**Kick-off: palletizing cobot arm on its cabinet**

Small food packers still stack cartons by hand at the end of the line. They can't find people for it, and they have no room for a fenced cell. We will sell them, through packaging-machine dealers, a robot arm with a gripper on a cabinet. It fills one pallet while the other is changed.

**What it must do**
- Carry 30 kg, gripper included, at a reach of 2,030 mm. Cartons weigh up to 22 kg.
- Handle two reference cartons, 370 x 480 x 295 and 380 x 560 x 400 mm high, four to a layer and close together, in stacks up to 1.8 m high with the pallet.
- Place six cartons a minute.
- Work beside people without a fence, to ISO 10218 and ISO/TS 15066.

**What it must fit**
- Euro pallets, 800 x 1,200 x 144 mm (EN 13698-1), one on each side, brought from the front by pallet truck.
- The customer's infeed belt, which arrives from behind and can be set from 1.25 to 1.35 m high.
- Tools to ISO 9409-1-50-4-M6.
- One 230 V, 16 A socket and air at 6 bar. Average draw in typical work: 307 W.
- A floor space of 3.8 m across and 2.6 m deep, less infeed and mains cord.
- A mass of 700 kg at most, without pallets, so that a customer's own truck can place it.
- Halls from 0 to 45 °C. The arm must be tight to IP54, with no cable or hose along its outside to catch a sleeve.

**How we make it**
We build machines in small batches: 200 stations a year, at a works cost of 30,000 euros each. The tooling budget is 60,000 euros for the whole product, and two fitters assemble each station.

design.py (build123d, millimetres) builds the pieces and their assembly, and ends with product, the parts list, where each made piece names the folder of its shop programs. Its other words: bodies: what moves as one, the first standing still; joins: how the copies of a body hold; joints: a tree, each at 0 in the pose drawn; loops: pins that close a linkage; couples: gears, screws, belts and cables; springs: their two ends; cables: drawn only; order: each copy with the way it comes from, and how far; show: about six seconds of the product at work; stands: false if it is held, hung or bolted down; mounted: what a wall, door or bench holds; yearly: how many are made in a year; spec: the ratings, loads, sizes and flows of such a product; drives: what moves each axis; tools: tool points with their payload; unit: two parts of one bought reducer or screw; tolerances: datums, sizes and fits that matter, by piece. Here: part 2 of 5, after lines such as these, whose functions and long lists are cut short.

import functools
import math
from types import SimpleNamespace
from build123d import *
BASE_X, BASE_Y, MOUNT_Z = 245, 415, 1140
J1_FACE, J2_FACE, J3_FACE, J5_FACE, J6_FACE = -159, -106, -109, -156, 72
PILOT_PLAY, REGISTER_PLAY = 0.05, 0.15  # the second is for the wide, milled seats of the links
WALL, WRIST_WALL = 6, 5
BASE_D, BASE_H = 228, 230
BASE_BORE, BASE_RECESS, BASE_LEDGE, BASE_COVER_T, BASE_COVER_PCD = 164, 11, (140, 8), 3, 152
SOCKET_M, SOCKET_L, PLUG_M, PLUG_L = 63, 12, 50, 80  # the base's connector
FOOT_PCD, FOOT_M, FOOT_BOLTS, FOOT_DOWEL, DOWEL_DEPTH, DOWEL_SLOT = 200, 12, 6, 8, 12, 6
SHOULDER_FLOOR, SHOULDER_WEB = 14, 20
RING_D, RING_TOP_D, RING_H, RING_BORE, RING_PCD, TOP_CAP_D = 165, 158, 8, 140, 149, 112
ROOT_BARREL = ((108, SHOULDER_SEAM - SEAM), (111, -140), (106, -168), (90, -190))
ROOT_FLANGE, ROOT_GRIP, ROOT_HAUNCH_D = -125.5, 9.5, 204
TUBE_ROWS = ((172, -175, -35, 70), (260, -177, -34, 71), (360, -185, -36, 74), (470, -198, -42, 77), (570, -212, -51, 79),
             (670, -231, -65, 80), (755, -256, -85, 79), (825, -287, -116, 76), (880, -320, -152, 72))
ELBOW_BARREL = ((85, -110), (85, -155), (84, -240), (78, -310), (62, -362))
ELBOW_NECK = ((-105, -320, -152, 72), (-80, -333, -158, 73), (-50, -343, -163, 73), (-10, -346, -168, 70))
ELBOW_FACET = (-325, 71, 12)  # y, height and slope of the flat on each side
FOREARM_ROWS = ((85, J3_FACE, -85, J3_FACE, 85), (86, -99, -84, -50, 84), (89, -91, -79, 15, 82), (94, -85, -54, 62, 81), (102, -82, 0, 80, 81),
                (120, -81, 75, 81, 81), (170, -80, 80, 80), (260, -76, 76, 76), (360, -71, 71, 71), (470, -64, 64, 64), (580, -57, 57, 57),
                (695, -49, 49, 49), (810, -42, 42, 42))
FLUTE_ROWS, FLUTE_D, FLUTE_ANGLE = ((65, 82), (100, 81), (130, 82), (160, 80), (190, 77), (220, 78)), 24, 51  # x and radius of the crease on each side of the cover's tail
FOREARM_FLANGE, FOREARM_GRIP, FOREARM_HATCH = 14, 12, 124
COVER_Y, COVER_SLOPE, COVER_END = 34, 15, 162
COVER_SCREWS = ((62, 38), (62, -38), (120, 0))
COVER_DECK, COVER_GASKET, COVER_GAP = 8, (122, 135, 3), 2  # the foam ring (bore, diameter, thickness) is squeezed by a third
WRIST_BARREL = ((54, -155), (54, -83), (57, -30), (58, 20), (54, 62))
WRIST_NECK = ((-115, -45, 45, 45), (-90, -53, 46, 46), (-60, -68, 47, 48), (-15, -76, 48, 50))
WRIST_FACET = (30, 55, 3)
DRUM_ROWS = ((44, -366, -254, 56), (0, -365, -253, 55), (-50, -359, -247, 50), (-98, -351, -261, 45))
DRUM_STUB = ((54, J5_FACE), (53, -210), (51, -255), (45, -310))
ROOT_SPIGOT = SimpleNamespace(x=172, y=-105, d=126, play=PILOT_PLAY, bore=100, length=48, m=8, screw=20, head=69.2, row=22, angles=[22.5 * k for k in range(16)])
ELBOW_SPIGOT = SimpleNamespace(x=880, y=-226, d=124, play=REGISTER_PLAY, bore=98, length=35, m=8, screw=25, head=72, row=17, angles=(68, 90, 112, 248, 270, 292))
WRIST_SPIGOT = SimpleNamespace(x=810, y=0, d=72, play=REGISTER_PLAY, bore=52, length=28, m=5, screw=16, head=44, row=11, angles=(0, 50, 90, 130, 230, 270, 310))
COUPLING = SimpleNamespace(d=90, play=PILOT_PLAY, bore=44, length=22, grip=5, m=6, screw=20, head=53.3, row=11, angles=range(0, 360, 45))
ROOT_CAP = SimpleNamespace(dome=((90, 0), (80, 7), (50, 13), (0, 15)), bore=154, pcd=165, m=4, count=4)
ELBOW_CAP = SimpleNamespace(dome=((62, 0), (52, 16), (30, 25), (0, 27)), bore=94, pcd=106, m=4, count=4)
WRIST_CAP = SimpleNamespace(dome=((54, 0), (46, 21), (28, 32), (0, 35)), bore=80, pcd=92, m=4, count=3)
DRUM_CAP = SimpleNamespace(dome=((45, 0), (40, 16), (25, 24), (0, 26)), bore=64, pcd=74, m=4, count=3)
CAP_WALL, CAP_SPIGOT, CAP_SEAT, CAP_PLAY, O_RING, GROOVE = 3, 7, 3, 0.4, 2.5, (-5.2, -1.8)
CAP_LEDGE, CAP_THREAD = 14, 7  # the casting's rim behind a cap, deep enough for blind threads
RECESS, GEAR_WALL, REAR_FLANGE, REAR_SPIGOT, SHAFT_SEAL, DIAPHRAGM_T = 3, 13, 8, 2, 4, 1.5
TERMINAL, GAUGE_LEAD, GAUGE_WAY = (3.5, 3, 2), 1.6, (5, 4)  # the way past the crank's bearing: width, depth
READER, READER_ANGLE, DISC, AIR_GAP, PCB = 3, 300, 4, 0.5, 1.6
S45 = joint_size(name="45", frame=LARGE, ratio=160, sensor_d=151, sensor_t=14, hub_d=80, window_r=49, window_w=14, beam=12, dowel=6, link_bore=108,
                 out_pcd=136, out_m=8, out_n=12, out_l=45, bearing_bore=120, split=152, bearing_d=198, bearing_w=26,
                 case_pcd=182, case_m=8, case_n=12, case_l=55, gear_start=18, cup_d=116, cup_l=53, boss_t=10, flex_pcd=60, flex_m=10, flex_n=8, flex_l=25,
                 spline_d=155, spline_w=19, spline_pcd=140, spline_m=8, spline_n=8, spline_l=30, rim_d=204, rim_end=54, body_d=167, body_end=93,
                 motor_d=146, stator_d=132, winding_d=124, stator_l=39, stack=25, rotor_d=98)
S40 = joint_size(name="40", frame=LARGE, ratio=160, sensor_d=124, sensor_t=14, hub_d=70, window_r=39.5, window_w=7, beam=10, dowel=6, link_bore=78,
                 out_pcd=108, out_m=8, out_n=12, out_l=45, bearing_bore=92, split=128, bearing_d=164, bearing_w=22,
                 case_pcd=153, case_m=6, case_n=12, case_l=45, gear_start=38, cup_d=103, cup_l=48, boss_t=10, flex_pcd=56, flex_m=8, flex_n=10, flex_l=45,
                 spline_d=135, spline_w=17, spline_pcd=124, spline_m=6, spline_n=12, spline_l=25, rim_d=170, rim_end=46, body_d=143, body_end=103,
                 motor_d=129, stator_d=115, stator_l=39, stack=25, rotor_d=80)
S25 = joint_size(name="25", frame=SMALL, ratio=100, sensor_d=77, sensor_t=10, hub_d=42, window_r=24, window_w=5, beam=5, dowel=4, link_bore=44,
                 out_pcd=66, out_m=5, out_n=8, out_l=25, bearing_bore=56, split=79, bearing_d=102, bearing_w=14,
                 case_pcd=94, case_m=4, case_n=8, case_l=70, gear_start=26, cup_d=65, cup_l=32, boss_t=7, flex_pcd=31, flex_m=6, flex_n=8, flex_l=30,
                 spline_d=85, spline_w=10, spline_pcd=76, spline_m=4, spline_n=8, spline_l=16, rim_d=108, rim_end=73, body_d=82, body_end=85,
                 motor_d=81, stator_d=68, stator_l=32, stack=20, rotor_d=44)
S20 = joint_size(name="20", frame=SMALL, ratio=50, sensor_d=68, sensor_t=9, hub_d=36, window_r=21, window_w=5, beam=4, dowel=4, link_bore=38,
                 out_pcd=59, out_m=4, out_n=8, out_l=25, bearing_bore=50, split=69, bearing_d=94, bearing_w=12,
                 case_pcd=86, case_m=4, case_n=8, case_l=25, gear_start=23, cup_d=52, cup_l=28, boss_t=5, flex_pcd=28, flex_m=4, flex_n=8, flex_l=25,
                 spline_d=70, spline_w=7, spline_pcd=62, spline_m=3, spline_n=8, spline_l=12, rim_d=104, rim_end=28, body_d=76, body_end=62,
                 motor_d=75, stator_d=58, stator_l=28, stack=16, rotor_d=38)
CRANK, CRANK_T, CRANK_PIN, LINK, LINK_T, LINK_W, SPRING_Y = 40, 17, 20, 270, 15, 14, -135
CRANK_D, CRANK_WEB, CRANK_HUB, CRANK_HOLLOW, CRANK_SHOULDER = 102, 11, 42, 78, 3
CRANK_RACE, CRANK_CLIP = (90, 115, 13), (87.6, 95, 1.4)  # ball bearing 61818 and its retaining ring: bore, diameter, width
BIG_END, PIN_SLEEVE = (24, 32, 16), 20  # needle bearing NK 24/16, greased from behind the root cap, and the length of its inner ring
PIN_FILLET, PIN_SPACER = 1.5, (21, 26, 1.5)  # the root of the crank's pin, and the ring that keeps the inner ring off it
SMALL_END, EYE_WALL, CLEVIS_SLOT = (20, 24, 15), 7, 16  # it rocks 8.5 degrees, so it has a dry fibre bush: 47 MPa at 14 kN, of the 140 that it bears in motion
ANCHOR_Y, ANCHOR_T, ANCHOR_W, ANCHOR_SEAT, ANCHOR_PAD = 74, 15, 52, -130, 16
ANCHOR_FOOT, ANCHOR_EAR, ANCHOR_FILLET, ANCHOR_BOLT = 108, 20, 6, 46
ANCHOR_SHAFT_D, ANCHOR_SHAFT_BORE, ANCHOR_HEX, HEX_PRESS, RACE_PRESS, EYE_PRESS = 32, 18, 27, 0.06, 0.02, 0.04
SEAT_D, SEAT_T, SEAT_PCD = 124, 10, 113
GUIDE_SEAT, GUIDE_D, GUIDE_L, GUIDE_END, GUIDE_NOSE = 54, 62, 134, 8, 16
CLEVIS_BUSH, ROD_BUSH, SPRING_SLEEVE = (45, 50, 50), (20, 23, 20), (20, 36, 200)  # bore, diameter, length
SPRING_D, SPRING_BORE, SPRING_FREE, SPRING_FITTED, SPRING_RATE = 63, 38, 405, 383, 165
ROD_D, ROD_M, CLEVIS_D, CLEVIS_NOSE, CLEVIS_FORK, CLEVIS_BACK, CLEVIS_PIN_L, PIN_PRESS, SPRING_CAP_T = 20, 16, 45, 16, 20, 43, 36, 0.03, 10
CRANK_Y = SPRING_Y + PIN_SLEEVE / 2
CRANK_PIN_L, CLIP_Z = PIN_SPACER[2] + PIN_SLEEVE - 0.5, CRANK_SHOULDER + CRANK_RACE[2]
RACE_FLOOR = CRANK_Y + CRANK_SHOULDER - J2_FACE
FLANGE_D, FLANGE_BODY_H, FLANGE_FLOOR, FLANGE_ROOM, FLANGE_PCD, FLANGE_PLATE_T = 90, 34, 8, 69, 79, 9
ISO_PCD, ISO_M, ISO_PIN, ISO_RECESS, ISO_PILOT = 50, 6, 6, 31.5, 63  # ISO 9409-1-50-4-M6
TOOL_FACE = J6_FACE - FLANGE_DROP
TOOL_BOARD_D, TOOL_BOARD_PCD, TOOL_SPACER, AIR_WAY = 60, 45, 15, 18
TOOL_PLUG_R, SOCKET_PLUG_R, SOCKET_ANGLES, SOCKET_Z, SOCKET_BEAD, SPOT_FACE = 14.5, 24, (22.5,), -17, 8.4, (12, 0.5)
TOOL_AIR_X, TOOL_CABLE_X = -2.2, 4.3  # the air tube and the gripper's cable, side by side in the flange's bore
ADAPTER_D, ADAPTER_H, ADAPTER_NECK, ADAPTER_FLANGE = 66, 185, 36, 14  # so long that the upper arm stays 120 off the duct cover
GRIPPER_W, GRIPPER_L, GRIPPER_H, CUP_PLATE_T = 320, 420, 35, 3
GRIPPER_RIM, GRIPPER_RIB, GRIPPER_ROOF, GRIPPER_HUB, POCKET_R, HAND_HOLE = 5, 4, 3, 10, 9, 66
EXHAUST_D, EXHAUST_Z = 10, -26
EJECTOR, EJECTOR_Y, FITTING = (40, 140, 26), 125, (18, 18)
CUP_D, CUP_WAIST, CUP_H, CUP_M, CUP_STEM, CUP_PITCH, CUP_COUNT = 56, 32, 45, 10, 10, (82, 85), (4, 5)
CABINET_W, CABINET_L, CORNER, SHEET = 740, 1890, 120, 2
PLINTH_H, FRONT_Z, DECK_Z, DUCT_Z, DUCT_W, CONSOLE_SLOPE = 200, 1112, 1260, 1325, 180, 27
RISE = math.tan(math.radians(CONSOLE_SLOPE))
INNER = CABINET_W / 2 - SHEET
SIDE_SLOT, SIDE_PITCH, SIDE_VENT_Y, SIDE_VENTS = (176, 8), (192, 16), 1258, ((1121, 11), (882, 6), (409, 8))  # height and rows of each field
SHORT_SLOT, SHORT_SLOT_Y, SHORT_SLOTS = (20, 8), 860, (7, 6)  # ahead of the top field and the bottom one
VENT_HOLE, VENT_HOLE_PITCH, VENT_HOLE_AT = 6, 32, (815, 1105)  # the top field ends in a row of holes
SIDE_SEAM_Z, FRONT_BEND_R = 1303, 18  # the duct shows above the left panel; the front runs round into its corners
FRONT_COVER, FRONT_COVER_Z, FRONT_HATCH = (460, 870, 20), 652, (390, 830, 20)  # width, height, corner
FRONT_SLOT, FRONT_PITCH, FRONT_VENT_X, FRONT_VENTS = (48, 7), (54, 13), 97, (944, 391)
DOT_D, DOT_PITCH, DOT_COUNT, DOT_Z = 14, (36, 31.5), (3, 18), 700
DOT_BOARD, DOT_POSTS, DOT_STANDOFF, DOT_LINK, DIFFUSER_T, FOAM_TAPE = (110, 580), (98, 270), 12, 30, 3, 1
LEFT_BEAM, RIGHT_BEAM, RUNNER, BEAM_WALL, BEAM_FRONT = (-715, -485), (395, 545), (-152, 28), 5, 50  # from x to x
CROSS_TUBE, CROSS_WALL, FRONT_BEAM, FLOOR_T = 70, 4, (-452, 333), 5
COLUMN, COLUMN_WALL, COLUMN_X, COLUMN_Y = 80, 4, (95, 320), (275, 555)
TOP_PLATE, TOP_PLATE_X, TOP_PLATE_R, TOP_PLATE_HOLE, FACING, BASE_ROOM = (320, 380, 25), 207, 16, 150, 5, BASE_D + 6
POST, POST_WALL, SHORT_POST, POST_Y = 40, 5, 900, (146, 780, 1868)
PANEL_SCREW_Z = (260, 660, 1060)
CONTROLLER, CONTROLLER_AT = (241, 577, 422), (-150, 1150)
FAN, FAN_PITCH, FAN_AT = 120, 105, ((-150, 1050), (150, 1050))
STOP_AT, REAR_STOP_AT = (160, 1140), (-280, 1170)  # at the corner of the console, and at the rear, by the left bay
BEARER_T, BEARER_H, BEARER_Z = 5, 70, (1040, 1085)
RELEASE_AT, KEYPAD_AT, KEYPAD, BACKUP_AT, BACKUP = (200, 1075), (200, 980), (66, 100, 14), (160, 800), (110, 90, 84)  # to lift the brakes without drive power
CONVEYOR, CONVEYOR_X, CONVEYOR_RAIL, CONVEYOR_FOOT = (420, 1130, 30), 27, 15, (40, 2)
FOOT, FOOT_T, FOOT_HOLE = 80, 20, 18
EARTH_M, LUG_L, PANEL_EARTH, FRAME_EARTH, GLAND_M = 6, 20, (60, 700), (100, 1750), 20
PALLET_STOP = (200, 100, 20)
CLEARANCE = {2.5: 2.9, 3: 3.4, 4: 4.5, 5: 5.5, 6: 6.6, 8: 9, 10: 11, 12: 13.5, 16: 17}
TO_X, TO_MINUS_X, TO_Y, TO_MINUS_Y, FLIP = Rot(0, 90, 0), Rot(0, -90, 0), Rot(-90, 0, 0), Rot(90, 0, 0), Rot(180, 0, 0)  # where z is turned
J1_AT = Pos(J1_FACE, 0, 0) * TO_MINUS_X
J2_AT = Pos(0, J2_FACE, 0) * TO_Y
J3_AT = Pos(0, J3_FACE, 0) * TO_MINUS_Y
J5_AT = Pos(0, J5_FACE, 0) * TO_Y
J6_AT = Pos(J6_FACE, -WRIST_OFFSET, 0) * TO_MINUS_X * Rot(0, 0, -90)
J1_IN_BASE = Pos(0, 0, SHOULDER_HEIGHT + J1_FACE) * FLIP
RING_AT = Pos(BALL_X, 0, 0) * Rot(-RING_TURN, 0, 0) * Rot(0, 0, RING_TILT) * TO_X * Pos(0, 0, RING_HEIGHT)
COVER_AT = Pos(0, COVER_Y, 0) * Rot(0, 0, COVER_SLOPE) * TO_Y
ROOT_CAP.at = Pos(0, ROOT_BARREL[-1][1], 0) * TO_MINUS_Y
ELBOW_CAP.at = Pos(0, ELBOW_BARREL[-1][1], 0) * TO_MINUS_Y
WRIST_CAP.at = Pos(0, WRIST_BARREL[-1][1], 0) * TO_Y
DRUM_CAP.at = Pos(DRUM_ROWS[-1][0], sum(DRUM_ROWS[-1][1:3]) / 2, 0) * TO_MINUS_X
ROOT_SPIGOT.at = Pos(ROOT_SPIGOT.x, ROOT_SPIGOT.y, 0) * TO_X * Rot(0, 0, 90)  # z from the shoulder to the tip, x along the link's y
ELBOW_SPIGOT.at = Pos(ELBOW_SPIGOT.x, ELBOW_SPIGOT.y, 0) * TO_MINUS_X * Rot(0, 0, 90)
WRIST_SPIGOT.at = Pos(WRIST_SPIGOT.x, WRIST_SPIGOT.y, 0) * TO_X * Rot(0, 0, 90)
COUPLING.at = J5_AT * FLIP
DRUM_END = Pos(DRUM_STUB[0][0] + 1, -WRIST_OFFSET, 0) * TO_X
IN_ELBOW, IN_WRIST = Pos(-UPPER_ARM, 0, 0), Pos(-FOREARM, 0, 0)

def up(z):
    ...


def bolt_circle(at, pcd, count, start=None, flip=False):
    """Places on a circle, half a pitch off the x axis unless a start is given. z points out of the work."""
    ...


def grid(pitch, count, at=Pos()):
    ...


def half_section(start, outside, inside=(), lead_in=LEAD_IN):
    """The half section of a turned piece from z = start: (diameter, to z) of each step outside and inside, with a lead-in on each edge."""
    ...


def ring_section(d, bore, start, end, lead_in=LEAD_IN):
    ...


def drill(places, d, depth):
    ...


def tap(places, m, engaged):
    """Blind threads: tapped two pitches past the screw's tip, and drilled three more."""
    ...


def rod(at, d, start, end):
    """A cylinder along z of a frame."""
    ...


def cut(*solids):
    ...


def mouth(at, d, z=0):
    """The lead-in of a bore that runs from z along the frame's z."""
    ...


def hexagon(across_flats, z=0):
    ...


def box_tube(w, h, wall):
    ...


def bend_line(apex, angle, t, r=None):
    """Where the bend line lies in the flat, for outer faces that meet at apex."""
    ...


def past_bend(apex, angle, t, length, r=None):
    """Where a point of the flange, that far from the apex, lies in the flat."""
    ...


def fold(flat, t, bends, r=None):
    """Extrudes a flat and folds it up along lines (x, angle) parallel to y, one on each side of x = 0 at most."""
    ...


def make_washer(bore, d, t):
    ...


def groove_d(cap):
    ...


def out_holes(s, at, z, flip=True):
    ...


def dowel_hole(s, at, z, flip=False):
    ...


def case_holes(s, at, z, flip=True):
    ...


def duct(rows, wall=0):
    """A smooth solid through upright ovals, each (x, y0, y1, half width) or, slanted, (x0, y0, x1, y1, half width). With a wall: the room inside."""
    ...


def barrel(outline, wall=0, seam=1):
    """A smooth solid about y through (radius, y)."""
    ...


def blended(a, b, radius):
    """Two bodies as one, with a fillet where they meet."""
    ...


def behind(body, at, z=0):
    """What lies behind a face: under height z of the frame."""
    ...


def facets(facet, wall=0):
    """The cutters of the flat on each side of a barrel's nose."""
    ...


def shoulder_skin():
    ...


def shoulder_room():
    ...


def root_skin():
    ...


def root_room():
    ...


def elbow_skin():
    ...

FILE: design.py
@functools.cache
def elbow_room():
    room = barrel(ELBOW_BARREL, WALL) + behind(duct(ELBOW_NECK, WALL), IN_ELBOW * ELBOW_SPIGOT.at, -WALL)
    return behind(behind(room - facets(ELBOW_FACET, WRIST_WALL), J3_AT * FLIP, -S40.rim_end - 22), ELBOW_CAP.at, -CAP_LEDGE)


@functools.cache
def forearm_skin():
    return duct(FOREARM_ROWS)


@functools.cache
def forearm_body():
    flute = duct([(x, r, r + FLUTE_D, FLUTE_D / 2) for x, r in FLUTE_ROWS])
    return (behind(forearm_skin(), COVER_AT) - [Rot(side * FLUTE_ANGLE, 0, 0) * flute for side in (1, -1)]).solid()


@functools.cache
def forearm_room():
    room = duct(FOREARM_ROWS, WRIST_WALL) - rod(J3_AT, 300, -FOREARM_FLANGE, 20)
    return behind(behind(room, COVER_AT, -COVER_DECK), WRIST_SPIGOT.at, -WALL) - [rod(at, 12, -CAP_LEDGE, 0) for at in cover_screws(COVER_AT)]


@functools.cache
def wrist_skin():
    body = blended(barrel(WRIST_BARREL), duct(WRIST_NECK), 10)
    return behind(body - facets(WRIST_FACET), J5_AT * FLIP, -S25.rim_end)


@functools.cache
def wrist_room():
    room = barrel(WRIST_BARREL, WRIST_WALL) + behind(duct(WRIST_NECK, WRIST_WALL), IN_WRIST * WRIST_SPIGOT.at * FLIP, -WRIST_SPIGOT.length)
    return behind(behind(room - facets(WRIST_FACET, WRIST_WALL), J5_AT * FLIP, -S25.rim_end - 16), WRIST_CAP.at, -CAP_LEDGE)


@functools.cache
def drum_skin():
    body = blended(duct(((J6_FACE, *DRUM_ROWS[0][1:]), *DRUM_ROWS)), barrel(DRUM_STUB), 12)
    return behind(body, DRUM_END)


@functools.cache
def drum_room():
    drum = behind(duct(DRUM_ROWS, WRIST_WALL), DRUM_CAP.at, -CAP_LEDGE)
    room = drum + behind(barrel(DRUM_STUB, WRIST_WALL), J5_AT, -COUPLING.length - WRIST_WALL)
    return room - rod(J6_AT, S20.rim_d + 22, 0, S20.rim_end + 15)


def pilot(s, at):
    """The spigot that centres a link on a joint's torque sensor."""
    return Solid.revolve(half_section(-1, [(s.bearing_bore - REGISTER_PLAY, RECESS - 0.5)]).face(), 360, Axis.Z).moved(at)


def spigot(p, at):
    return Solid.revolve(half_section(-1, [(p.d - p.play, p.length)]).face(), 360, Axis.Z).moved(at)


def cross_screws(p, at):
    return [at * Rot(0, 0, angle) * Pos(p.head, 0, p.row) * TO_X for angle in p.angles]


def countersink(p, at):
    drill(cross_screws(p, at), CLEARANCE[p.m], p.head - p.d / 2 + 2)
    cut(*[Solid.make_cone(p.m / 2, 1.12 * p.m + 10, 0.62 * p.m + 10, Plane(place * up(-0.62 * p.m))) for place in cross_screws(p, at)])


def cap_screws(cap, at, z=0):
    return bolt_circle(at * up(z), cap.pcd, cap.count)


def cap_seat(cap):
    cut(rod(cap.at, cap.bore, -CAP_LEDGE - 1, 1), mouth(cap.at * FLIP, cap.bore))
    tap(cap_screws(cap, cap.at), cap.m, CAP_THREAD)


def joint_seat(s, at, depth):
    cut(rod(at, s.body_d, s.rim_end - 1, s.rim_end + depth), mouth(at, s.body_d, s.rim_end))


def anchor_bolts(at):
    return [at * Pos(ANCHOR_SEAT - ANCHOR_EAR, ANCHOR_Y + ANCHOR_T / 2, side * ANCHOR_BOLT) * TO_MINUS_X for side in (1, -1)]


def seat_screws(at, z):
    return bolt_circle(at * up(z), SEAT_PCD, 4)


def foot_bolts(at):
    return bolt_circle(at, FOOT_PCD, FOOT_BOLTS, 0, flip=True)


def foot_dowels(at, flip=False):
    return bolt_circle(at, FOOT_PCD, 2, 90, flip)


# ================================================================ the links
def base_cover_screws(at):
    return bolt_circle(at, BASE_COVER_PCD, 6, flip=True)


def make_base():
    seat = J1_IN_BASE.position.Z - S45.rim_end
    inside = [(BASE_BORE, BASE_RECESS), (BASE_LEDGE[0], BASE_RECESS + BASE_LEDGE[1]), (BASE_BORE, seat - 45), (S45.body_d, seat), (S45.rim_d + 1, BASE_H)]
    with BuildPart() as base:
        revolve(half_section(0, [(BASE_D, BASE_H)], inside, 1), Axis.Z)
        drill(base_cover_screws(up(BASE_RECESS)), 4, BASE_LEDGE[1])
        drill(case_holes(S45, Pos(), 0), CLEARANCE[S45.case_m], seat)
        drill(case_holes(S45, Pos(), 0), 13.5, seat - 50)
        tap(foot_bolts(Pos()), FOOT_M, 20)
        locating, clocking = foot_dowels(Pos(), True)
        drill([locating], FOOT_DOWEL, DOWEL_DEPTH)
        with BuildSketch(Plane(clocking)):
            SlotCenterToCenter(DOWEL_SLOT, FOOT_DOWEL + PILOT_PLAY)
        extrude(amount=-DOWEL_DEPTH, mode=Mode.SUBTRACT)
    return base.part


def make_base_cover():
    with BuildPart() as cover:
        revolve(ring_section(BASE_BORE - 1, SOCKET_M + 0.5, 0, BASE_COVER_T, 0), Axis.Z)
        drill(base_cover_screws(Pos()), CLEARANCE[4], BASE_COVER_T)
    return cover.part


def make_base_socket():  # it stays behind the mounting face
    with BuildPart() as socket:
        revolve(half_section(-5, [(SOCKET_M + 9, 0), (SOCKET_M, SOCKET_L)]), Axis.Z)
        drill([up(-5) * FLIP], PLUG_M, 12)
    return socket.part


def make_base_plug():
    with BuildPart() as plug:
        revolve(half_section(-PLUG_L, [(28, -55), (PLUG_M + 8, -5), (PLUG_M, 5)]), Axis.Z)
    return plug.part


ANCHOR_POCKETS = ((ANCHOR_FOOT + 9, ANCHOR_T + 4, ANCHOR_SEAT - J1_FACE), (ANCHOR_W + 2 * ANCHOR_FILLET + 11, ANCHOR_T + 1, ANCHOR_SEAT - J1_FACE + ANCHOR_PAD + 1))  # length, width, depth


def make_shoulder():
    with BuildPart() as shoulder:
        add(behind(shoulder_skin(), RING_AT))
        add(pilot(S45, J1_AT))
        cut(shoulder_room())
        cut(rod(RING_AT, RING_BORE, -RING_H - 1, 1), mouth(RING_AT * FLIP, RING_BORE), rod(J1_AT, S45.link_bore, -SHOULDER_FLOOR - 1, RECESS))
        cut(rod(J2_AT, S45.rim_d + 1, -20, S45.rim_end))
        joint_seat(S45, J2_AT, SHOULDER_WEB + 1)
        drill(case_holes(S45, J2_AT, S45.rim_end), S45.case_m, SHOULDER_WEB + 4)
        tap(out_holes(S45, J1_AT, 0, False), S45.out_m, SHOULDER_FLOOR)
        drill(dowel_hole(S45, J1_AT, 0), S45.dowel, SHOULDER_FLOOR + 1)
        tap(bolt_circle(RING_AT, RING_PCD, 4), 3, 11)
        drill([at * up(-ANCHOR_EAR) for at in anchor_bolts(Pos())], 8, ANCHOR_PAD + 1)
        for length, width, depth in ANCHOR_POCKETS:
            with BuildSketch(Plane(J1_AT * Pos(0, ANCHOR_Y + ANCHOR_T / 2))):
                SlotOverall(length, width)
            extrude(amount=-depth, mode=Mode.SUBTRACT)
    return shoulder.part


GAUGE_GROOVE = ((-CRANK_RACE[1] / 2, 0), (-S45.out_pcd / 2, 0))  # opposite the dowel, where the bearing carries nothing


def root_boss():  # a cone inside the shoulder's rim, which carries the flange round the counterbores
    height = J2_FACE - ROOT_BARREL[0][1]
    return Solid.make_cone(ROOT_HAUNCH_D / 2, S45.sensor_d / 2, height, Plane(J2_AT * up(-height)))

def make_arm_root():
    p = ROOT_SPIGOT
    with BuildPart() as root:
        add(root_skin())
        add(pilot(S45, J2_AT))
        add(root_boss())
        add(spigot(p, p.at))
        cut(root_room(), rod(p.at, p.bore, -WALL - 1, p.length), rod(J2_AT, S45.link_bore, ROOT_FLANGE - J2_FACE - 1, RECESS))
        cut(rod(J2_AT, CRANK_RACE[1], RACE_FLOOR, RECESS), mouth(J2_AT * FLIP, CRANK_RACE[1], 0.5 - RECESS))  # seat of the crank's bearing
        cap_seat(ROOT_CAP)
        drill(out_holes(S45, J2_AT, -ROOT_GRIP), CLEARANCE[S45.out_m], ROOT_GRIP)
        drill(out_holes(S45, J2_AT, -ROOT_GRIP, False), 14, 11)
        drill(dowel_hole(S45, J2_AT, 0), S45.dowel, 21)
        with BuildSketch(Plane(J2_AT * up(RECESS))):  # the gauges' lead goes round the crank's bearing
            SlotCenterPoint((Vector(GAUGE_GROOVE[0]) + GAUGE_GROOVE[1]) / 2, GAUGE_GROOVE[1], GAUGE_WAY[0])
        extrude(amount=-RECESS - GAUGE_WAY[1], mode=Mode.SUBTRACT)
        drill([J2_AT * Pos(*GAUGE_GROOVE[1])], GAUGE_WAY[0], 21)
        drill(cross_screws(p, p.at), p.m, p.screw + 2)
        tap(seat_screws(p.at, p.length), 5, 10)
    return root.part


@functools.cache
def tube_room():
    return behind(behind(duct(TUBE_ROWS, WALL), ROOT_SPIGOT.at * FLIP, -ROOT_SPIGOT.length), ELBOW_SPIGOT.at * FLIP, -ELBOW_SPIGOT.length)


def make_upper_arm():
    with BuildPart() as arm:
        add(duct(TUBE_ROWS))
        cut(tube_room())
        for p in (ROOT_SPIGOT, ELBOW_SPIGOT):
            cut(rod(p.at, p.d, -1, p.length + 1), mouth(p.at, p.d))
            countersink(p, p.at)
    return arm.part


def make_elbow_housing():
    p, at = ELBOW_SPIGOT, IN_ELBOW * ELBOW_SPIGOT.at
    with BuildPart() as housing:
        add(elbow_skin())
        add(spigot(p, at))
        cut(elbow_room(), rod(at, p.bore, -WALL - 1, p.length))
        joint_seat(S40, J3_AT, 23)
        tap(case_holes(S40, J3_AT, S40.rim_end), S40.case_m, 13)
        cap_seat(ELBOW_CAP)
        drill(cross_screws(p, at), p.m, p.screw + 2)
    return housing.part


def cover_screws(at, z=0):
    return [at * Pos(x, y, z) for x, y in COVER_SCREWS]


def make_forearm():
    p = WRIST_SPIGOT
    with BuildPart() as arm:
        add(forearm_body())
        add(pilot(S40, J3_AT))
        add(spigot(p, p.at))
        cut(forearm_room(), rod(p.at, p.bore, -WALL - 1, p.length))
        cut(rod(J3_AT, S40.link_bore, -FOREARM_FLANGE - 1, RECESS), rod(J3_AT, FOREARM_HATCH, -200, -FOREARM_FLANGE - 30))
        drill(out_holes(S40, J3_AT, -FOREARM_GRIP), CLEARANCE[S40.out_m], FOREARM_GRIP)
        drill(out_holes(S40, J3_AT, -FOREARM_GRIP, False), 15, 4)
        drill(dowel_hole(S40, J3_AT, 0), S40.dowel, FOREARM_FLANGE + 1)
        tap(cover_screws(COVER_AT), 4, CAP_THREAD)
        drill(cross_screws(p, p.at), p.m, p.screw + 4)
    return arm.part


def make_wrist_housing():
    p, at = WRIST_SPIGOT, IN_WRIST * WRIST_SPIGOT.at
    with BuildPart() as housing:
        add(wrist_skin())
        cut(wrist_room(), rod(at, p.d, -1, p.length + 1), mouth(at, p.d))
        joint_seat(S25, J5_AT, 17)
        tap(case_holes(S25, J5_AT, S25.rim_end), S25.case_m, 7)
        cap_seat(WRIST_CAP)
        countersink(p, at)
    return housing.part


DRUM_FACE_D = S20.rim_d + 12  # the face that J6 seats on


def make_wrist_link():
    p = COUPLING
    with BuildPart() as link:
        add(drum_skin())
        cut(rod(J6_AT, DRUM_FACE_D, 0, S20.rim_end))
        cut(drum_room(), rod(p.at, p.d, -1, p.length), mouth(p.at, p.d), rod(p.at, p.d - 10, 0, p.length + WRIST_WALL + 1))
        joint_seat(S20, J6_AT, 16)
        tap(case_holes(S20, J6_AT, S20.rim_end), S20.case_m, 6)
        cap_seat(DRUM_CAP)
        countersink(p, p.at)
    return link.part


def make_wrist_coupling():
    p, s = COUPLING, S25
    with BuildPart() as coupling:
        revolve(half_section(-p.length, [(p.d - p.play, 0), (s.bearing_bore - REGISTER_PLAY, RECESS - 0.5)], [(p.bore, RECESS - 0.5)]), Axis.Z)
        drill(out_holes(s, Pos(), -p.grip), CLEARANCE[s.out_m], p.grip)
        drill(out_holes(s, Pos(), -p.length), 9.5, p.length - p.grip)
        drill(dowel_hole(s, Pos(), 0), s.dowel, 5)
        tap(cross_screws(p, FLIP), p.m, p.screw)
    return coupling.part


# ================================================================ caps and covers
def dome_section(points):
    with BuildSketch(Plane.XZ) as section:
        with BuildLine():
            start = Vector(points[1]) - Vector(points[0])
            Spline(points, tangents=((0.6 * start.X, start.Y), (-1, 0)))
            Polyline(points[-1], (0, points[0][1]), points[0])
        make_face()
    return section.sketch


def make_cap(cap):
    inner = cap.bore / 2 - CAP_WALL - 2
    with BuildPart() as part:
        revolve(dome_section(cap.dome), Axis.Z)
        revolve(half_section(-CAP_SPIGOT, [(cap.bore - CAP_PLAY, GROOVE[0]), (groove_d(cap), GROOVE[1]), (cap.bore - CAP_PLAY, 0)], [(2 * inner, 0)], 0), Axis.Z)
        shrink, height = inner / cap.dome[0][0], cap.dome[-1][1]
        revolve(dome_section([(r * shrink, z * (height - CAP_WALL) / height) for r, z in cap.dome]), Axis.Z, mode=Mode.SUBTRACT)
        drill(cap_screws(cap, Pos(), CAP_SEAT), CLEARANCE[cap.m], CAP_SEAT)
        drill(cap_screws(cap, Pos(), CAP_SEAT + height), 8.5, height)
    return part.part


def make_forearm_cover():
    """The drop-shaped side of the forearm's root, over the hatch to the screws of J3."""
    into_cover, (bore, d, _) = COVER_AT.inverse(), COVER_GASKET
    with BuildPart() as cover:
        add(behind(behind(forearm_skin().moved(into_cover), FLIP), Pos(COVER_END, 0) * TO_X))
        hollow, tail = duct(FOREARM_ROWS, CAP_WALL).moved(into_cover), Solid.make_box(COVER_SCREWS[2][0] - d / 2 - 12, 200, 60, Plane((d / 2 + 4, -100, -1)))
        cut(hollow & rod(Pos(), bore, -1, 60), hollow & tail, rod(Pos(), d + 0.6, -1, COVER_GAP))
        drill(cover_screws(Pos(), CAP_SEAT), CLEARANCE[4], CAP_SEAT)
        drill(cover_screws(Pos(), CAP_SEAT + 50), 8.5, 50)
    return cover.part


def make_cover_gasket():
    return make_washer(*COVER_GASKET)


RING_SEAT = SimpleNamespace(bore=RING_BORE)
LIGHT_BOARD_D, LIGHT_BOARD_Z, LIGHT_BOARD_PCD, LED_PCD, LED_COUNT, LIGHT_PLUG = 132, -2, 60, 124, 60, (-25, 35)


def make_light_ring():
    with BuildPart() as ring:
        with BuildSketch(Plane.XZ):
            neck, spigot_r, cap_r = TOP_CAP_D / 2 - 4, (RING_BORE - CAP_PLAY) / 2, TOP_CAP_D / 2
            inner, groove_r = (LIGHT_BOARD_D + 0.8) / 2, groove_d(RING_SEAT) / 2
            Polygon((neck, LIGHT_BOARD_Z), (neck + 3, LIGHT_BOARD_Z), (neck + 3, 1), (cap_r + 2, 1), (cap_r + 2, 5.5), (inner, 5.5), (inner, -CAP_SPIGOT),
                    (spigot_r, -CAP_SPIGOT), (spigot_r, GROOVE[0]), (groove_r, GROOVE[0]), (groove_r, GROOVE[1]), (spigot_r, GROOVE[1]),
                    (spigot_r, 0), (RING_D / 2, 0), (RING_TOP_D / 2, RING_H), (cap_r, RING_H), (cap_r, 4), (neck, 4), align=None)
        revolve(axis=Axis.Z)
        drill(bolt_circle(up(RING_H), RING_PCD, 4), CLEARANCE[3], RING_H)
        drill(bolt_circle(up(RING_H), RING_PCD, 4), 6.2, 3)
    return ring.part


def make_shoulder_cap():
    with BuildPart() as cap:
        revolve(half_section(LIGHT_BOARD_Z, [(TOP_CAP_D - 8 - CAP_PLAY, 4), (TOP_CAP_D - CAP_PLAY, RING_H)], lead_in=0), Axis.Z)
        revolve(dome_section([((TOP_CAP_D - CAP_PLAY) / 2, RING_H), (30, RING_H + 3), (0, RING_H + 4)]), Axis.Z)
        cut(rod(Pos(), TOP_CAP_D - 14, LIGHT_BOARD_Z, RING_H - 2))
        add([rod(at, 8, LIGHT_BOARD_Z, RING_H) for at in bolt_circle(Pos(), LIGHT_BOARD_PCD, 3)])  # bosses for the light board
        drill(bolt_circle(up(LIGHT_BOARD_Z), LIGHT_BOARD_PCD, 3, flip=True), 2.3, 9.5)
    return cap.part


def make_light_board():
    with BuildPart() as board:
        revolve(ring_section(LIGHT_BOARD_D, 0, 0, PCB, 0), Axis.Z)
        drill(bolt_circle(up(PCB), LIGHT_BOARD_PCD, 3), 3.2, PCB)
    return board.part


# ================================================================ gravity compensator
def anchor_outline():
    with BuildSketch() as outline:
        Circle(ANCHOR_W / 2)
        Rectangle(-ANCHOR_SEAT, ANCHOR_W, align=(Align.MAX, Align.CENTER))
        with Locations((ANCHOR_SEAT, 0)):
            Rectangle(ANCHOR_EAR, ANCHOR_FOOT, align=(Align.MAX, Align.CENTER))
        fillet(outline.vertices().filter_by(lambda v: abs(v.X - ANCHOR_SEAT) + abs(abs(v.Y) - ANCHOR_W / 2) < 0.01), ANCHOR_FILLET)
    return outline.sketch


def make_anchor():
    """Stands in the shoulder's floor and keeps the crank from turning with the arm. The spring's torque swings at each pick, so the ears' seats and roots are milled."""
    with BuildPart() as anchor:
        extrude(anchor_outline(), ANCHOR_T)
        extrude(hexagon(ANCHOR_HEX), ANCHOR_T, mode=Mode.SUBTRACT)
        drill(anchor_bolts((Pos(0, ANCHOR_Y, 0) * TO_Y).inverse()), CLEARANCE[8], ANCHOR_EAR)
        drill([ANCHOR_SET_SCREW * up(2)], 6, 15)
    return anchor.part


ANCHOR_SET_SCREW = Rot(0, 0, 30) * Pos((ANCHOR_HEX - REGISTER_PLAY) / 2 + 12, 0, ANCHOR_T / 2) * TO_X
ANCHOR_SHAFT_L = ANCHOR_Y + ANCHOR_T - CRANK_Y


def make_anchor_shaft():
    with BuildPart() as shaft:
        add(rod(Pos(), ANCHOR_SHAFT_D - REGISTER_PLAY, CRANK_T, ANCHOR_SHAFT_L - ANCHOR_T))
        extrude(hexagon(ANCHOR_HEX + HEX_PRESS), CRANK_T)
        extrude(hexagon(ANCHOR_HEX - REGISTER_PLAY, ANCHOR_SHAFT_L), -ANCHOR_T)
        Hole(ANCHOR_SHAFT_BORE / 2)
        chamfer(shaft.edges(Select.LAST).filter_by(GeomType.CIRCLE), 0.3)
    return shaft.part


def crank_section():
    """The crank as it is turned, before its pin is milled from the disc."""
    end = CRANK_T + 2
    outside = [(CRANK_D, CRANK_SHOULDER - 1), (CRANK_RACE[0] + 6, CRANK_SHOULDER), (CRANK_RACE[0] + RACE_PRESS, end)]
    return half_section(-CRANK_PIN_L, outside, [(ANCHOR_HEX - 0.4, CRANK_T), (CRANK_HOLLOW, end)], 0.3)


def make_crank():
    """One piece with its pin. It runs in a bearing in the arm root, so that the spring's pull goes round the torque sensor."""
    groove, clip_d, clip_t = CRANK_CLIP
    with BuildPart() as crank:
        revolve(crank_section(), Axis.Z)
        with BuildSketch(Plane.XZ):
            with Locations((CRANK + (CRANK_PIN - RACE_PRESS) / 2, 0)):
                RectangleRounded(CRANK_D, 2 * CRANK_PIN_L, PIN_FILLET, align=(Align.MIN, Align.MAX))
        revolve(axis=Axis((CRANK, 0, 0), (0, 0, 1)), mode=Mode.SUBTRACT)
        revolve(ring_section(CRANK_HOLLOW, CRANK_HUB, CRANK_WEB, CRANK_T, 0), Axis.Z, mode=Mode.SUBTRACT)  # room for the heads of the flexspline's screws
        revolve(ring_section(clip_d, groove, CLIP_Z, CLIP_Z + clip_t + 0.1, 0), Axis.Z, mode=Mode.SUBTRACT)
        extrude(hexagon(ANCHOR_HEX), CRANK_T, mode=Mode.SUBTRACT)
        tap([Pos(CRANK, 0, -CRANK_PIN_L) * FLIP], 8, 8.5)
    return crank.part


def make_crank_spacer():
    """Its countersunk side lies on the crank, over the pin's fillet."""
    bore, d, t = PIN_SPACER
    with BuildPart() as spacer:
        revolve(ring_section(d, bore, 0, t, 0), Axis.Z)
        chamfer(spacer.edges().group_by(Axis.Z)[0].sort_by(SortBy.RADIUS)[0], PIN_FILLET - (bore - CRANK_PIN) / 2)
    return spacer.part


def make_crank_bearing(inner):
    bore, d, w = CRANK_RACE
    play = 0 if inner else 0.1
    track = [(bore + 9 + play, 3 - play / 2), (bore + 15 + play, w - 3 + play / 2), (bore + 9 + play, w)]  # the balls are drawn as a ridge
    with BuildPart() as ring:
        revolve(half_section(0, *((track, [(bore, w)]) if inner else ([(d, w)], track))), Axis.Z)
    return ring.part


def link_outline():
    with BuildSketch() as outline:
        Rectangle(LINK, LINK_W, align=(Align.MIN, Align.CENTER))
        Circle(BIG_END[1] / 2 + EYE_WALL)
        with Locations((LINK, 0)):
            Circle(SMALL_END[1] / 2 + EYE_WALL)
        fillet(outline.vertices().filter_by(lambda v: abs(abs(v.Y) - LINK_W / 2) < 0.01), 20)
    return outline.sketch


def make_connecting_link():
    with BuildPart() as link:
        extrude(link_outline(), LINK_T)
        drill([up(LINK_T)], BIG_END[1] - EYE_PRESS, LINK_T)
        drill([Pos(LINK, 0, LINK_T)], SMALL_END[1], LINK_T)  # H7: the bush is sold with its oversize
    return link.part


def make_bush(bore, d, length, play=0):
    with BuildPart() as bush:
        revolve(ring_section(d, bore + play, 0, length, 0.3), Axis.Z)
    return bush.part


def clevis_section():
    return ring_section(CLEVIS_D - PILOT_PLAY, 0, -CLEVIS_NOSE, CLEVIS_BACK)


def make_clevis():
    """A crosshead: it slides in the rod guide, which takes the link's side thrust and keeps the pin in."""
    with BuildPart() as clevis:
        revolve(clevis_section(), Axis.Z)
        Box(CLEVIS_D, CLEVIS_SLOT, 2 * CLEVIS_FORK, mode=Mode.SUBTRACT)
        cut(rod(TO_Y, SMALL_END[0], -CLEVIS_D, CLEVIS_D))
        drill([up(CLEVIS_BACK)], ROD_M, CLEVIS_BACK - CLEVIS_FORK)
    return clevis.part


ROD_L, ROD_THREAD, ROD_STUD, RELIEF, RELIEF_D = 450, 65, 20, 4, 13


def make_spring_rod():
    with BuildPart() as spring_rod:
        revolve(half_section(-ROD_STUD, [(ROD_M, -RELIEF), (RELIEF_D, 0), (ROD_D, ROD_L - ROD_THREAD), (RELIEF_D, ROD_L - ROD_THREAD + RELIEF), (ROD_M, ROD_L)]), Axis.Z)
    return spring_rod.part


SEAT_GUIDE_AT, SEAT_CABLE_AT, SEAT_CABLE_D = (SPRING_Y - ROOT_SPIGOT.y, 0), (27, 0), 30


def make_spring_seat():
    with BuildPart() as seat:
        add(rod(Pos(), SEAT_D, 0, SEAT_T))
        drill([Pos(*SEAT_GUIDE_AT, SEAT_T)], GUIDE_SEAT, SEAT_T)
        drill([Pos(*SEAT_CABLE_AT, SEAT_T)], SEAT_CABLE_D, SEAT_T)
        drill(seat_screws(Pos(), SEAT_T), CLEARANCE[5], SEAT_T)
    return seat.part


def make_rod_guide():
    """The cylinder of the crosshead; the spring stands on its closed end."""
    floor, end = GUIDE_L - GUIDE_END, GUIDE_L + GUIDE_NOSE
    inside = [(CLEVIS_BUSH[1], 2 * CLEVIS_BUSH[2] - SEAT_T + 1), (CLEVIS_D + 2, floor), (ROD_BUSH[1], end)]
    with BuildPart() as guide:
        revolve(half_section(1 - SEAT_T, [(GUIDE_SEAT - PILOT_PLAY, 0), (GUIDE_D, GUIDE_L), (SPRING_BORE - 2, end)], inside), Axis.Z)
        revolve(ring_section(CLEVIS_D, ROD_BUSH[1], floor, GUIDE_L, 0), Axis.Z)  # the end wall's inner edge stays square
    return guide.part


def make_die_spring():
    with BuildPart() as spring:
        revolve(ring_section(SPRING_D, SPRING_BORE, 0, SPRING_FITTED, 0), Axis.Z)
    return spring.part


def make_spring_cap():
    with BuildPart() as cap:
        revolve(half_section(-8, [(SPRING_BORE - 2, 0), (SPRING_D - 1, SPRING_CAP_T)], [(CLEARANCE[ROD_M], SPRING_CAP_T)]), Axis.Z)
    return cap.part


# ================================================================ tool flange and gripper
def flange_screws(at, z):
    return bolt_circle(at * up(z), FLANGE_PCD, 8, 0, flip=True)


def iso_screws(at, z):
    return bolt_circle(at * up(z), ISO_PCD, 4, flip=True)


def tool_sockets(at):
    return [at * Rot(0, 0, angle) * Pos(FLANGE_D / 2 - SPOT_FACE[1], 0, SOCKET_Z) * TO_X for angle in SOCKET_ANGLES]


def tool_spacers(at, z):
    return bolt_circle(at * up(z), TOOL_BOARD_PCD, 2, 135, flip=True)


def make_flange_body():
    s = S20
    with BuildPart() as body:
        outside = [(FLANGE_D, -6), (FLANGE_D + 6, 0), (s.bearing_bore - REGISTER_PLAY, RECESS - 0.5)]
        revolve(half_section(-FLANGE_BODY_H, outside, [(FLANGE_ROOM, -FLANGE_FLOOR), (s.link_bore, RECESS - 0.5)]), Axis.Z)
        drill(out_holes(s, Pos(), -FLANGE_FLOOR), CLEARANCE[s.out_m], FLANGE_FLOOR)
        drill(dowel_hole(s, Pos(), 0), s.dowel, FLANGE_FLOOR)
        drill(tool_spacers(Pos(), -FLANGE_FLOOR), 3, FLANGE_FLOOR + RECESS)
        tap(flange_screws(Pos(), -FLANGE_BODY_H), 4, 7.5)
        drill([at * up(1) for at in tool_sockets(Pos())], SPOT_FACE[0], 1)
        drill(tool_sockets(Pos()), 8, 12)  # M8 x 1, for IEC 61076-2-104 sockets
    return body.part


def make_tool_flange():
    """ISO 9409-1-50-4-M6, its face at z = 0."""
    top = -TOOL_FACE - FLANGE_BODY_H
    with BuildPart() as flange:
        outside = [(ISO_PILOT, top - FLANGE_PLATE_T), (FLANGE_D, top), (FLANGE_ROOM - PILOT_PLAY, top + 2)]
        revolve(half_section(0, outside, [(ISO_RECESS, 6), (AIR_WAY, top + 2)]), Axis.Z)
        drill(iso_screws(Pos(), 0), ISO_M, top + 2)
        drill([Pos(ISO_PCD / 2, 0, 0) * FLIP], ISO_PIN, 7)
        drill(flange_screws(Pos(), 0), CLEARANCE[4], top)
        drill(flange_screws(Pos(), 0), 7.5, top - FLANGE_PLATE_T / 2)
    return flange.part


def make_tool_connector():
    """Its crimped wires go through the hole first, and into their plug's housing after."""
    with BuildPart() as socket:
        revolve(half_section(-10, [(8, 0), (11, 3), (8, 6), (SOCKET_BEAD, 10)]), Axis.Z)
        drill([up(10)], 5.5, 6)
    return socket.part


def make_tool_board():
    with BuildPart() as board:
        revolve(ring_section(TOOL_BOARD_D, AIR_WAY, 0, PCB, 0), Axis.Z)
        drill(tool_spacers(Pos(), 0), 3.2, PCB)
    return board.part


def make_gripper_adapter():
    """A spool: its upper screws are reached from beside the neck."""
    with BuildPart() as adapter:
        outside = [(ISO_RECESS - PILOT_PLAY, -ADAPTER_H), (ADAPTER_D, ADAPTER_FLANGE - ADAPTER_H), (ADAPTER_NECK, -ADAPTER_FLANGE), (ADAPTER_D, 0), (ISO_RECESS - PILOT_PLAY, 4)]
        revolve(half_section(-ADAPTER_H - 4, outside, [(AIR_WAY, 4)]), Axis.Z)
        drill(iso_screws(Pos(), -ADAPTER_FLANGE), CLEARANCE[ISO_M], ADAPTER_FLANGE)
        drill(iso_screws(Pos(), -ADAPTER_H), ISO_M, ADAPTER_FLANGE)
        drill([Pos(ISO_PCD / 2, 0, 0)], ISO_PIN, ADAPTER_H)
    return adapter.part


def gripper_pockets():
    """(x, y, width, length, roof) of the pockets, which hold no vacuum; the middle one takes the screws."""
    x, y = ((size + GRIPPER_RIB) / 2 - GRIPPER_RIM for size in (GRIPPER_W, GRIPPER_L))
    xs, pockets = (-x, -CUP_PITCH[0], CUP_PITCH[0], x), []
    for a, b in zip(xs, xs[1:]):
        ys = (-y, *(k * CUP_PITCH[1] for k in ((-1.5, -0.5, 0.5, 1.5) if a + b else (-0.5, 0.5))), y)
        pockets += [((a + b) / 2, (c + d) / 2, b - a - GRIPPER_RIB, d - c - GRIPPER_RIB, GRIPPER_HUB if a + b == 0 == c + d else GRIPPER_ROOF) for c, d in zip(ys, ys[1:])]
    return pockets


def cup_places(at):  # the hand hole takes the place of the two in the middle
    return [at * spot for spot in grid(CUP_PITCH, CUP_COUNT) if spot.position.length > HAND_HOLE]


CHANNEL_W, CHANNEL_DEPTH, HOSE_Z, AIR_INLET_Z = 10, 15, 9, 10  # notches in the ribs for the tubes
CHANNELS = [*(((k * CUP_PITCH[0], -2 * CUP_PITCH[1]), (k * CUP_PITCH[0], 2 * CUP_PITCH[1])) for k in (-1.5, -0.5, 0.5, 1.5)),
            ((-1.5 * CUP_PITCH[0], -2 * CUP_PITCH[1]), (1.5 * CUP_PITCH[0], -2 * CUP_PITCH[1])), ((0, 0), (0, CUP_PITCH[1]))]
EXHAUST_AT = Pos(0, -GRIPPER_L / 2, EXHAUST_Z) * TO_MINUS_Y


def gripper_screws(at, z):
    x, y = GRIPPER_W / 2 - 4.5, GRIPPER_L / 2 - 4.5
    spots = grid((2 * x, CUP_PITCH[1]), (2, 4)) + grid((2 * CUP_PITCH[0], 2 * y), (2, 2)) + grid((2 * x, 2 * y), (2, 2)) + grid((2 * CUP_PITCH[0], CUP_PITCH[1]), (2, 2))
    return [at * up(z) * spot * FLIP for spot in spots]


def ejector_screws(at):
    return grid((0, EJECTOR[1] - 30), (1, 2), at * FLIP)


def make_gripper_body():
    with BuildPart() as body:
        Box(GRIPPER_W, GRIPPER_L, GRIPPER_H, align=(Align.CENTER, Align.CENTER, Align.MAX))
        for x, y, width, length, roof in gripper_pockets():
            with BuildSketch(Plane((x, y, -GRIPPER_H))):
                RectangleRounded(width, length, POCKET_R)
            extrude(amount=GRIPPER_H - roof, mode=Mode.SUBTRACT)
        with BuildSketch(Plane.XY.offset(-GRIPPER_H)):
            for a, b in CHANNELS:
                SlotCenterPoint((Vector(a) + Vector(b)) / 2, b, CHANNEL_W)
        extrude(amount=CHANNEL_DEPTH, mode=Mode.SUBTRACT)
        drill([Pos()], ISO_RECESS, GRIPPER_HUB)
        drill([Pos(ISO_PCD / 2, 0)], ISO_PIN, GRIPPER_HUB)
        drill(iso_screws(Pos(), -GRIPPER_HUB), CLEARANCE[ISO_M], GRIPPER_HUB)
        drill([EXHAUST_AT], EXHAUST_D, GRIPPER_RIM)
        tap(gripper_screws(Pos(), -GRIPPER_H), 4, 9)
    return body.part


def make_air_grommet():  # shuts the arm round the air tube and the gripper's cable; the adapter keeps it in
    with BuildPart() as grommet:
        revolve(half_section(-2, [(AIR_WAY + 6, 0), (AIR_WAY + 1.5, 6)]), Axis.Z)
        drill([Pos(TOOL_AIR_X, 0, 6)], 6, 8)
        drill([Pos(TOOL_CABLE_X, 0, 6)], 4, 8)
    return grommet.part


def make_cup_plate():
    with BuildPart() as plate:
        Box(GRIPPER_W, GRIPPER_L, CUP_PLATE_T, align=(Align.CENTER, Align.CENTER, Align.MIN))
        drill(gripper_screws(Pos(), 0) + ejector_screws(Pos(0, EJECTOR_Y)), CLEARANCE[4], CUP_PLATE_T)
        drill(cup_places(up(CUP_PLATE_T)), CUP_M + 0.5, CUP_PLATE_T)
        drill([up(CUP_PLATE_T)], HAND_HOLE, CUP_PLATE_T)  # to the flange's screws and the air tube
    return plate.part

def make_suction_cup():
    r, waist = CUP_D / 2, CUP_WAIST / 2
    with BuildPart() as cup:
        with BuildSketch(Plane.XZ):
            Polygon((2.5, CUP_STEM), (2.5, -6), (r - 6, -6), (waist - 3, -19), (waist - 3, -28), (r - 3, -CUP_H), (r, -CUP_H), (r, 5 - CUP_H), (waist, -26), (waist, -21),
                    (r - 1, -9), (r - 1, -2), (r - 3, 0), (CUP_M / 2, 0), (CUP_M / 2, CUP_STEM), align=None)
        revolve(axis=Axis.Z)
    return cup.part


def make_cup_fitting():
    with BuildPart() as fitting:
        extrude(hexagon(17), 4)
        revolve(ring_section(FITTING[0], 0, 4, FITTING[1]), Axis.Z)
        drill([FLIP], CUP_M, 12)
    return fitting.part


def make_vacuum_ejector():
    with BuildPart() as ejector:
        Box(*EJECTOR, align=(Align.CENTER, Align.CENTER, Align.MIN))
        fillet(ejector.edges().filter_by(Axis.Y), 3)
        drill(ejector_screws(Pos()), 4, 11)
    return ejector.part


# ================================================================ plinth and frame
FLOOR_Z = PLINTH_H - FLOOR_T
BEAM_L = CABINET_L - BEAM_FRONT - 2 * BEAM_WALL
RUNNER_H = FLOOR_Z - CROSS_TUBE
RAIL_Z = DECK_Z - SHEET - POST / 2
POST_X = INNER - POST / 2
FRONT_POST_X = CABINET_W / 2 - CORNER - 30
DECK_SCREWS = (CONVEYOR_X - 183, CONVEYOR_X + 183, 300)  # x, on each top cross rail; the first two hold the pick conveyor too


def width(span):
    return span[1] - span[0]


# tube: width, height, wall, length
TUBES = {"left_beam": (width(LEFT_BEAM), PLINTH_H, BEAM_WALL, BEAM_L), "right_beam": (width(RIGHT_BEAM), PLINTH_H, BEAM_WALL, BEAM_L),
         "runner": (width(RUNNER), RUNNER_H, CROSS_WALL, BEAM_L), "front_beam": (CROSS_TUBE, CROSS_TUBE, CROSS_WALL, width(FRONT_BEAM) - 2 * BEAM_WALL),
         "cross_beam": (CROSS_TUBE, CROSS_TUBE, CROSS_WALL, RIGHT_BEAM[0] - LEFT_BEAM[1]), "column": (COLUMN, COLUMN, COLUMN_WALL, MOUNT_Z - TOP_PLATE[2] - PLINTH_H),
         "short_post": (POST, POST, POST_WALL, SHORT_POST), "tall_post": (POST, POST, POST_WALL, RAIL_Z - POST / 2 - PLINTH_H),
         "cross_rail": (POST, POST, POST_WALL, 2 * INNER), "side_rail": (POST, POST, POST_WALL, POST_Y[2] - POST_Y[1] - POST)}


def post_holes_at(turns, heights=PANEL_SCREW_Z):
    return [Rot(0, 0, turn) * Pos(POST / 2, 0, z - PLINTH_H) * TO_X for turn in turns for z in heights]


TUBE_THREADS = {"short_post": post_holes_at((0,)) + post_holes_at((90, 270), BEARER_Z), "tall_post": post_holes_at((0, 90)),
                "cross_rail": [Pos(-POST / 2, 0, INNER + x) * TO_MINUS_X for x in DECK_SCREWS]}


def tube_vent(name):
    """The hole that lets the air out of a tube as it is welded shut."""
    _, h, _, length = TUBES[name]
    return Pos(0, -h / 2, length - 100) * TO_MINUS_Y


def make_tube(name):
    w, h, wall, length = TUBES[name]
    with BuildPart() as tube:
        extrude(box_tube(w, h, wall), length)
        drill([tube_vent(name)], 4.2, wall + 1)
        if name in TUBE_THREADS:
            drill(TUBE_THREADS[name], 5, wall + 1)
    return tube.part


def make_tube_end(name):
    w, h, wall, _ = TUBES[name]
    with BuildPart() as plate:
        with BuildSketch():
            RectangleRounded(w, h, 2 * wall)
            if name in ("left_beam", "right_beam"):
                Circle(CLEARANCE[16] / 2, mode=Mode.SUBTRACT)
        extrude(amount=BEAM_WALL)
    return plate.part


def make_earthing_bolt():
    with BuildPart() as bolt:
        extrude(hexagon(24), 10)
        add(rod(Pos(), 16, -25, 0))
    return bolt.part


def make_anchor_foot():  # for an M16 floor anchor
    with BuildPart() as foot:
        with BuildSketch():
            RectangleRounded(FOOT, FOOT, 6)
        extrude(amount=FOOT_T)
        Hole(FOOT_HOLE / 2)
    return foot.part


def make_pallet_stop():
    with BuildPart() as stop:
        Box(*PALLET_STOP, align=Align.MIN)
    return stop.part


def controller_screws(at):
    return grid((CONTROLLER[0] + 30, CONTROLLER[1] - 80), (2, 2), at)


def make_floor_plate():
    with BuildPart() as plate:
        with BuildSketch():
            Polygon((FRONT_BEAM[0], 0), (FRONT_BEAM[1], 0), (FRONT_BEAM[1], CROSS_TUBE), (RIGHT_BEAM[0], CROSS_TUBE), (RIGHT_BEAM[0], CABINET_L),
                    (LEFT_BEAM[1], CABINET_L), (LEFT_BEAM[1], CROSS_TUBE), (FRONT_BEAM[0], CROSS_TUBE), align=None)
        extrude(amount=FLOOR_T)
        drill(controller_screws(Pos(*CONTROLLER_AT, FLOOR_T)), 5, FLOOR_T)
        drill([Pos(*FRAME_EARTH, FLOOR_T)], EARTH_M, FLOOR_T)
    return plate.part


BASE_ON_PLATE = Pos(BASE_X - TOP_PLATE_X, 0, 0)


def make_pedestal_plate():
    """The seat of the base is milled into it after welding, deep enough for what the frame strays in height and tilt."""
    t = TOP_PLATE[2]
    with BuildPart() as plate:
        with BuildSketch():
            RectangleRounded(*TOP_PLATE[:2], TOP_PLATE_R)
        extrude(amount=t + FACING)
        drill([BASE_ON_PLATE * up(t + FACING)], BASE_ROOM, FACING)
        drill([BASE_ON_PLATE * up(t)], TOP_PLATE_HOLE, t)
        drill(foot_bolts(BASE_ON_PLATE), CLEARANCE[FOOT_M], t)
        drill(foot_dowels(BASE_ON_PLATE * up(t)), FOOT_DOWEL, t)
    return plate.part


# ================================================================ the cabinet's skin
def slots(places, size):
    with Locations(*places):
        SlotOverall(*size, mode=Mode.SUBTRACT)


def rounds(places, d):
    with Locations(*places):
        Circle(d / 2, mode=Mode.SUBTRACT)


FRONT_APEX, CORNER_L = CABINET_W / 2 - CORNER, CORNER * math.sqrt(2)
FRONT_BENDS = [(side * bend_line(FRONT_APEX, 45, SHEET, FRONT_BEND_R), 45) for side in (1, -1)]


def front_flat():
    top = FRONT_Z - 2.5
    knee, end, middle = (past_bend(FRONT_APEX, 45, SHEET, length, FRONT_BEND_R) for length in (FRONT_BEND_R / 2, CORNER_L, CORNER_L / 2))
    with BuildSketch() as flat:
        step, high = top + 2, top + (CORNER - 1) * RISE
        Polygon((-end, PLINTH_H), (end, PLINTH_H), (end, high), (knee, step), (knee, top), (-knee, top), (-knee, step), (-end, high), align=None)
        with Locations((0, FRONT_COVER_Z)):
            RectangleRounded(*FRONT_HATCH, mode=Mode.SUBTRACT)
        for side in (1, -1):
            rounds(grid(DOT_PITCH, DOT_COUNT, Pos(side * middle, DOT_Z)), DOT_D)
            rounds(grid(DOT_POSTS, (2, 3), Pos(side * middle, DOT_Z)), 4.2)
            rounds([(side * FRONT_POST_X, z) for z in PANEL_SCREW_Z], CLEARANCE[6])
    return flat.sketch


def make_front_panel():
    with BuildPart() as panel:
        fold(front_flat(), SHEET, FRONT_BENDS, FRONT_BEND_R)
    return panel.part


def make_front_cover():
    """It shares the front panel's corner screws; the middle two stay in when it comes off."""
    with BuildPart() as cover:
        with BuildSketch():
            with Locations((0, FRONT_COVER_Z)):
                RectangleRounded(*FRONT_COVER)
            for side in (1, -1):
                slots([at for z in FRONT_VENTS for at in grid(FRONT_PITCH, (3, 16), Pos(side * FRONT_VENT_X, z))], FRONT_SLOT)
                rounds([(side * FRONT_POST_X, z) for z in PANEL_SCREW_Z[::2]], CLEARANCE[6])
                rounds([(side * FRONT_POST_X, PANEL_SCREW_Z[1])], 12)
        extrude(amount=SHEET)
    return cover.part


def side_flat(way, top):
    """way: 1 where the flat's x runs to the rear."""
    start = CORNER + SHEET
    outline = [(start, PLINTH_H), (CABINET_L, PLINTH_H), (CABINET_L, top), ((top - FRONT_Z) / RISE, top), (start, FRONT_Z + start * RISE)]
    with BuildSketch() as flat:
        Polygon(*[(way * y, z) for y, z in outline][::way], align=None)
        slots([at for z, rows in SIDE_VENTS for at in grid(SIDE_PITCH, (4, rows), Pos(way * SIDE_VENT_Y, z))], SIDE_SLOT)
        slots([at for (z, _), rows in zip(SIDE_VENTS[::2], SHORT_SLOTS) for at in grid(SIDE_PITCH, (1, rows), Pos(way * SHORT_SLOT_Y, z))], SHORT_SLOT)
        rounds(grid((0, VENT_HOLE_PITCH), (1, 4), Pos(way * VENT_HOLE_AT[0], VENT_HOLE_AT[1])), VENT_HOLE)
        rounds([(way * y, z) for y in POST_Y for z in PANEL_SCREW_Z], CLEARANCE[6])
    return flat.sketch


def make_left_panel():
    with BuildPart() as panel:
        extrude(side_flat(1, SIDE_SEAM_Z), SHEET)
    return panel.part


def make_right_panel():
    with BuildPart() as panel:
        extrude(side_flat(-1, DECK_Z), SHEET)
        drill([Pos(-y, z, SHEET) for y, z in (STOP_AT, RELEASE_AT, KEYPAD_AT)], 22.3, SHEET)
        drill(unit_screws(Pos(-KEYPAD_AT[0], KEYPAD_AT[1])), CLEARANCE[4], SHEET)
    return panel.part


def fan_screws(at):
    return grid((FAN_PITCH, FAN_PITCH), (2, 2), at * FLIP)


def unit_screws(at):
    return grid((0, 60), (1, 2), at * FLIP)
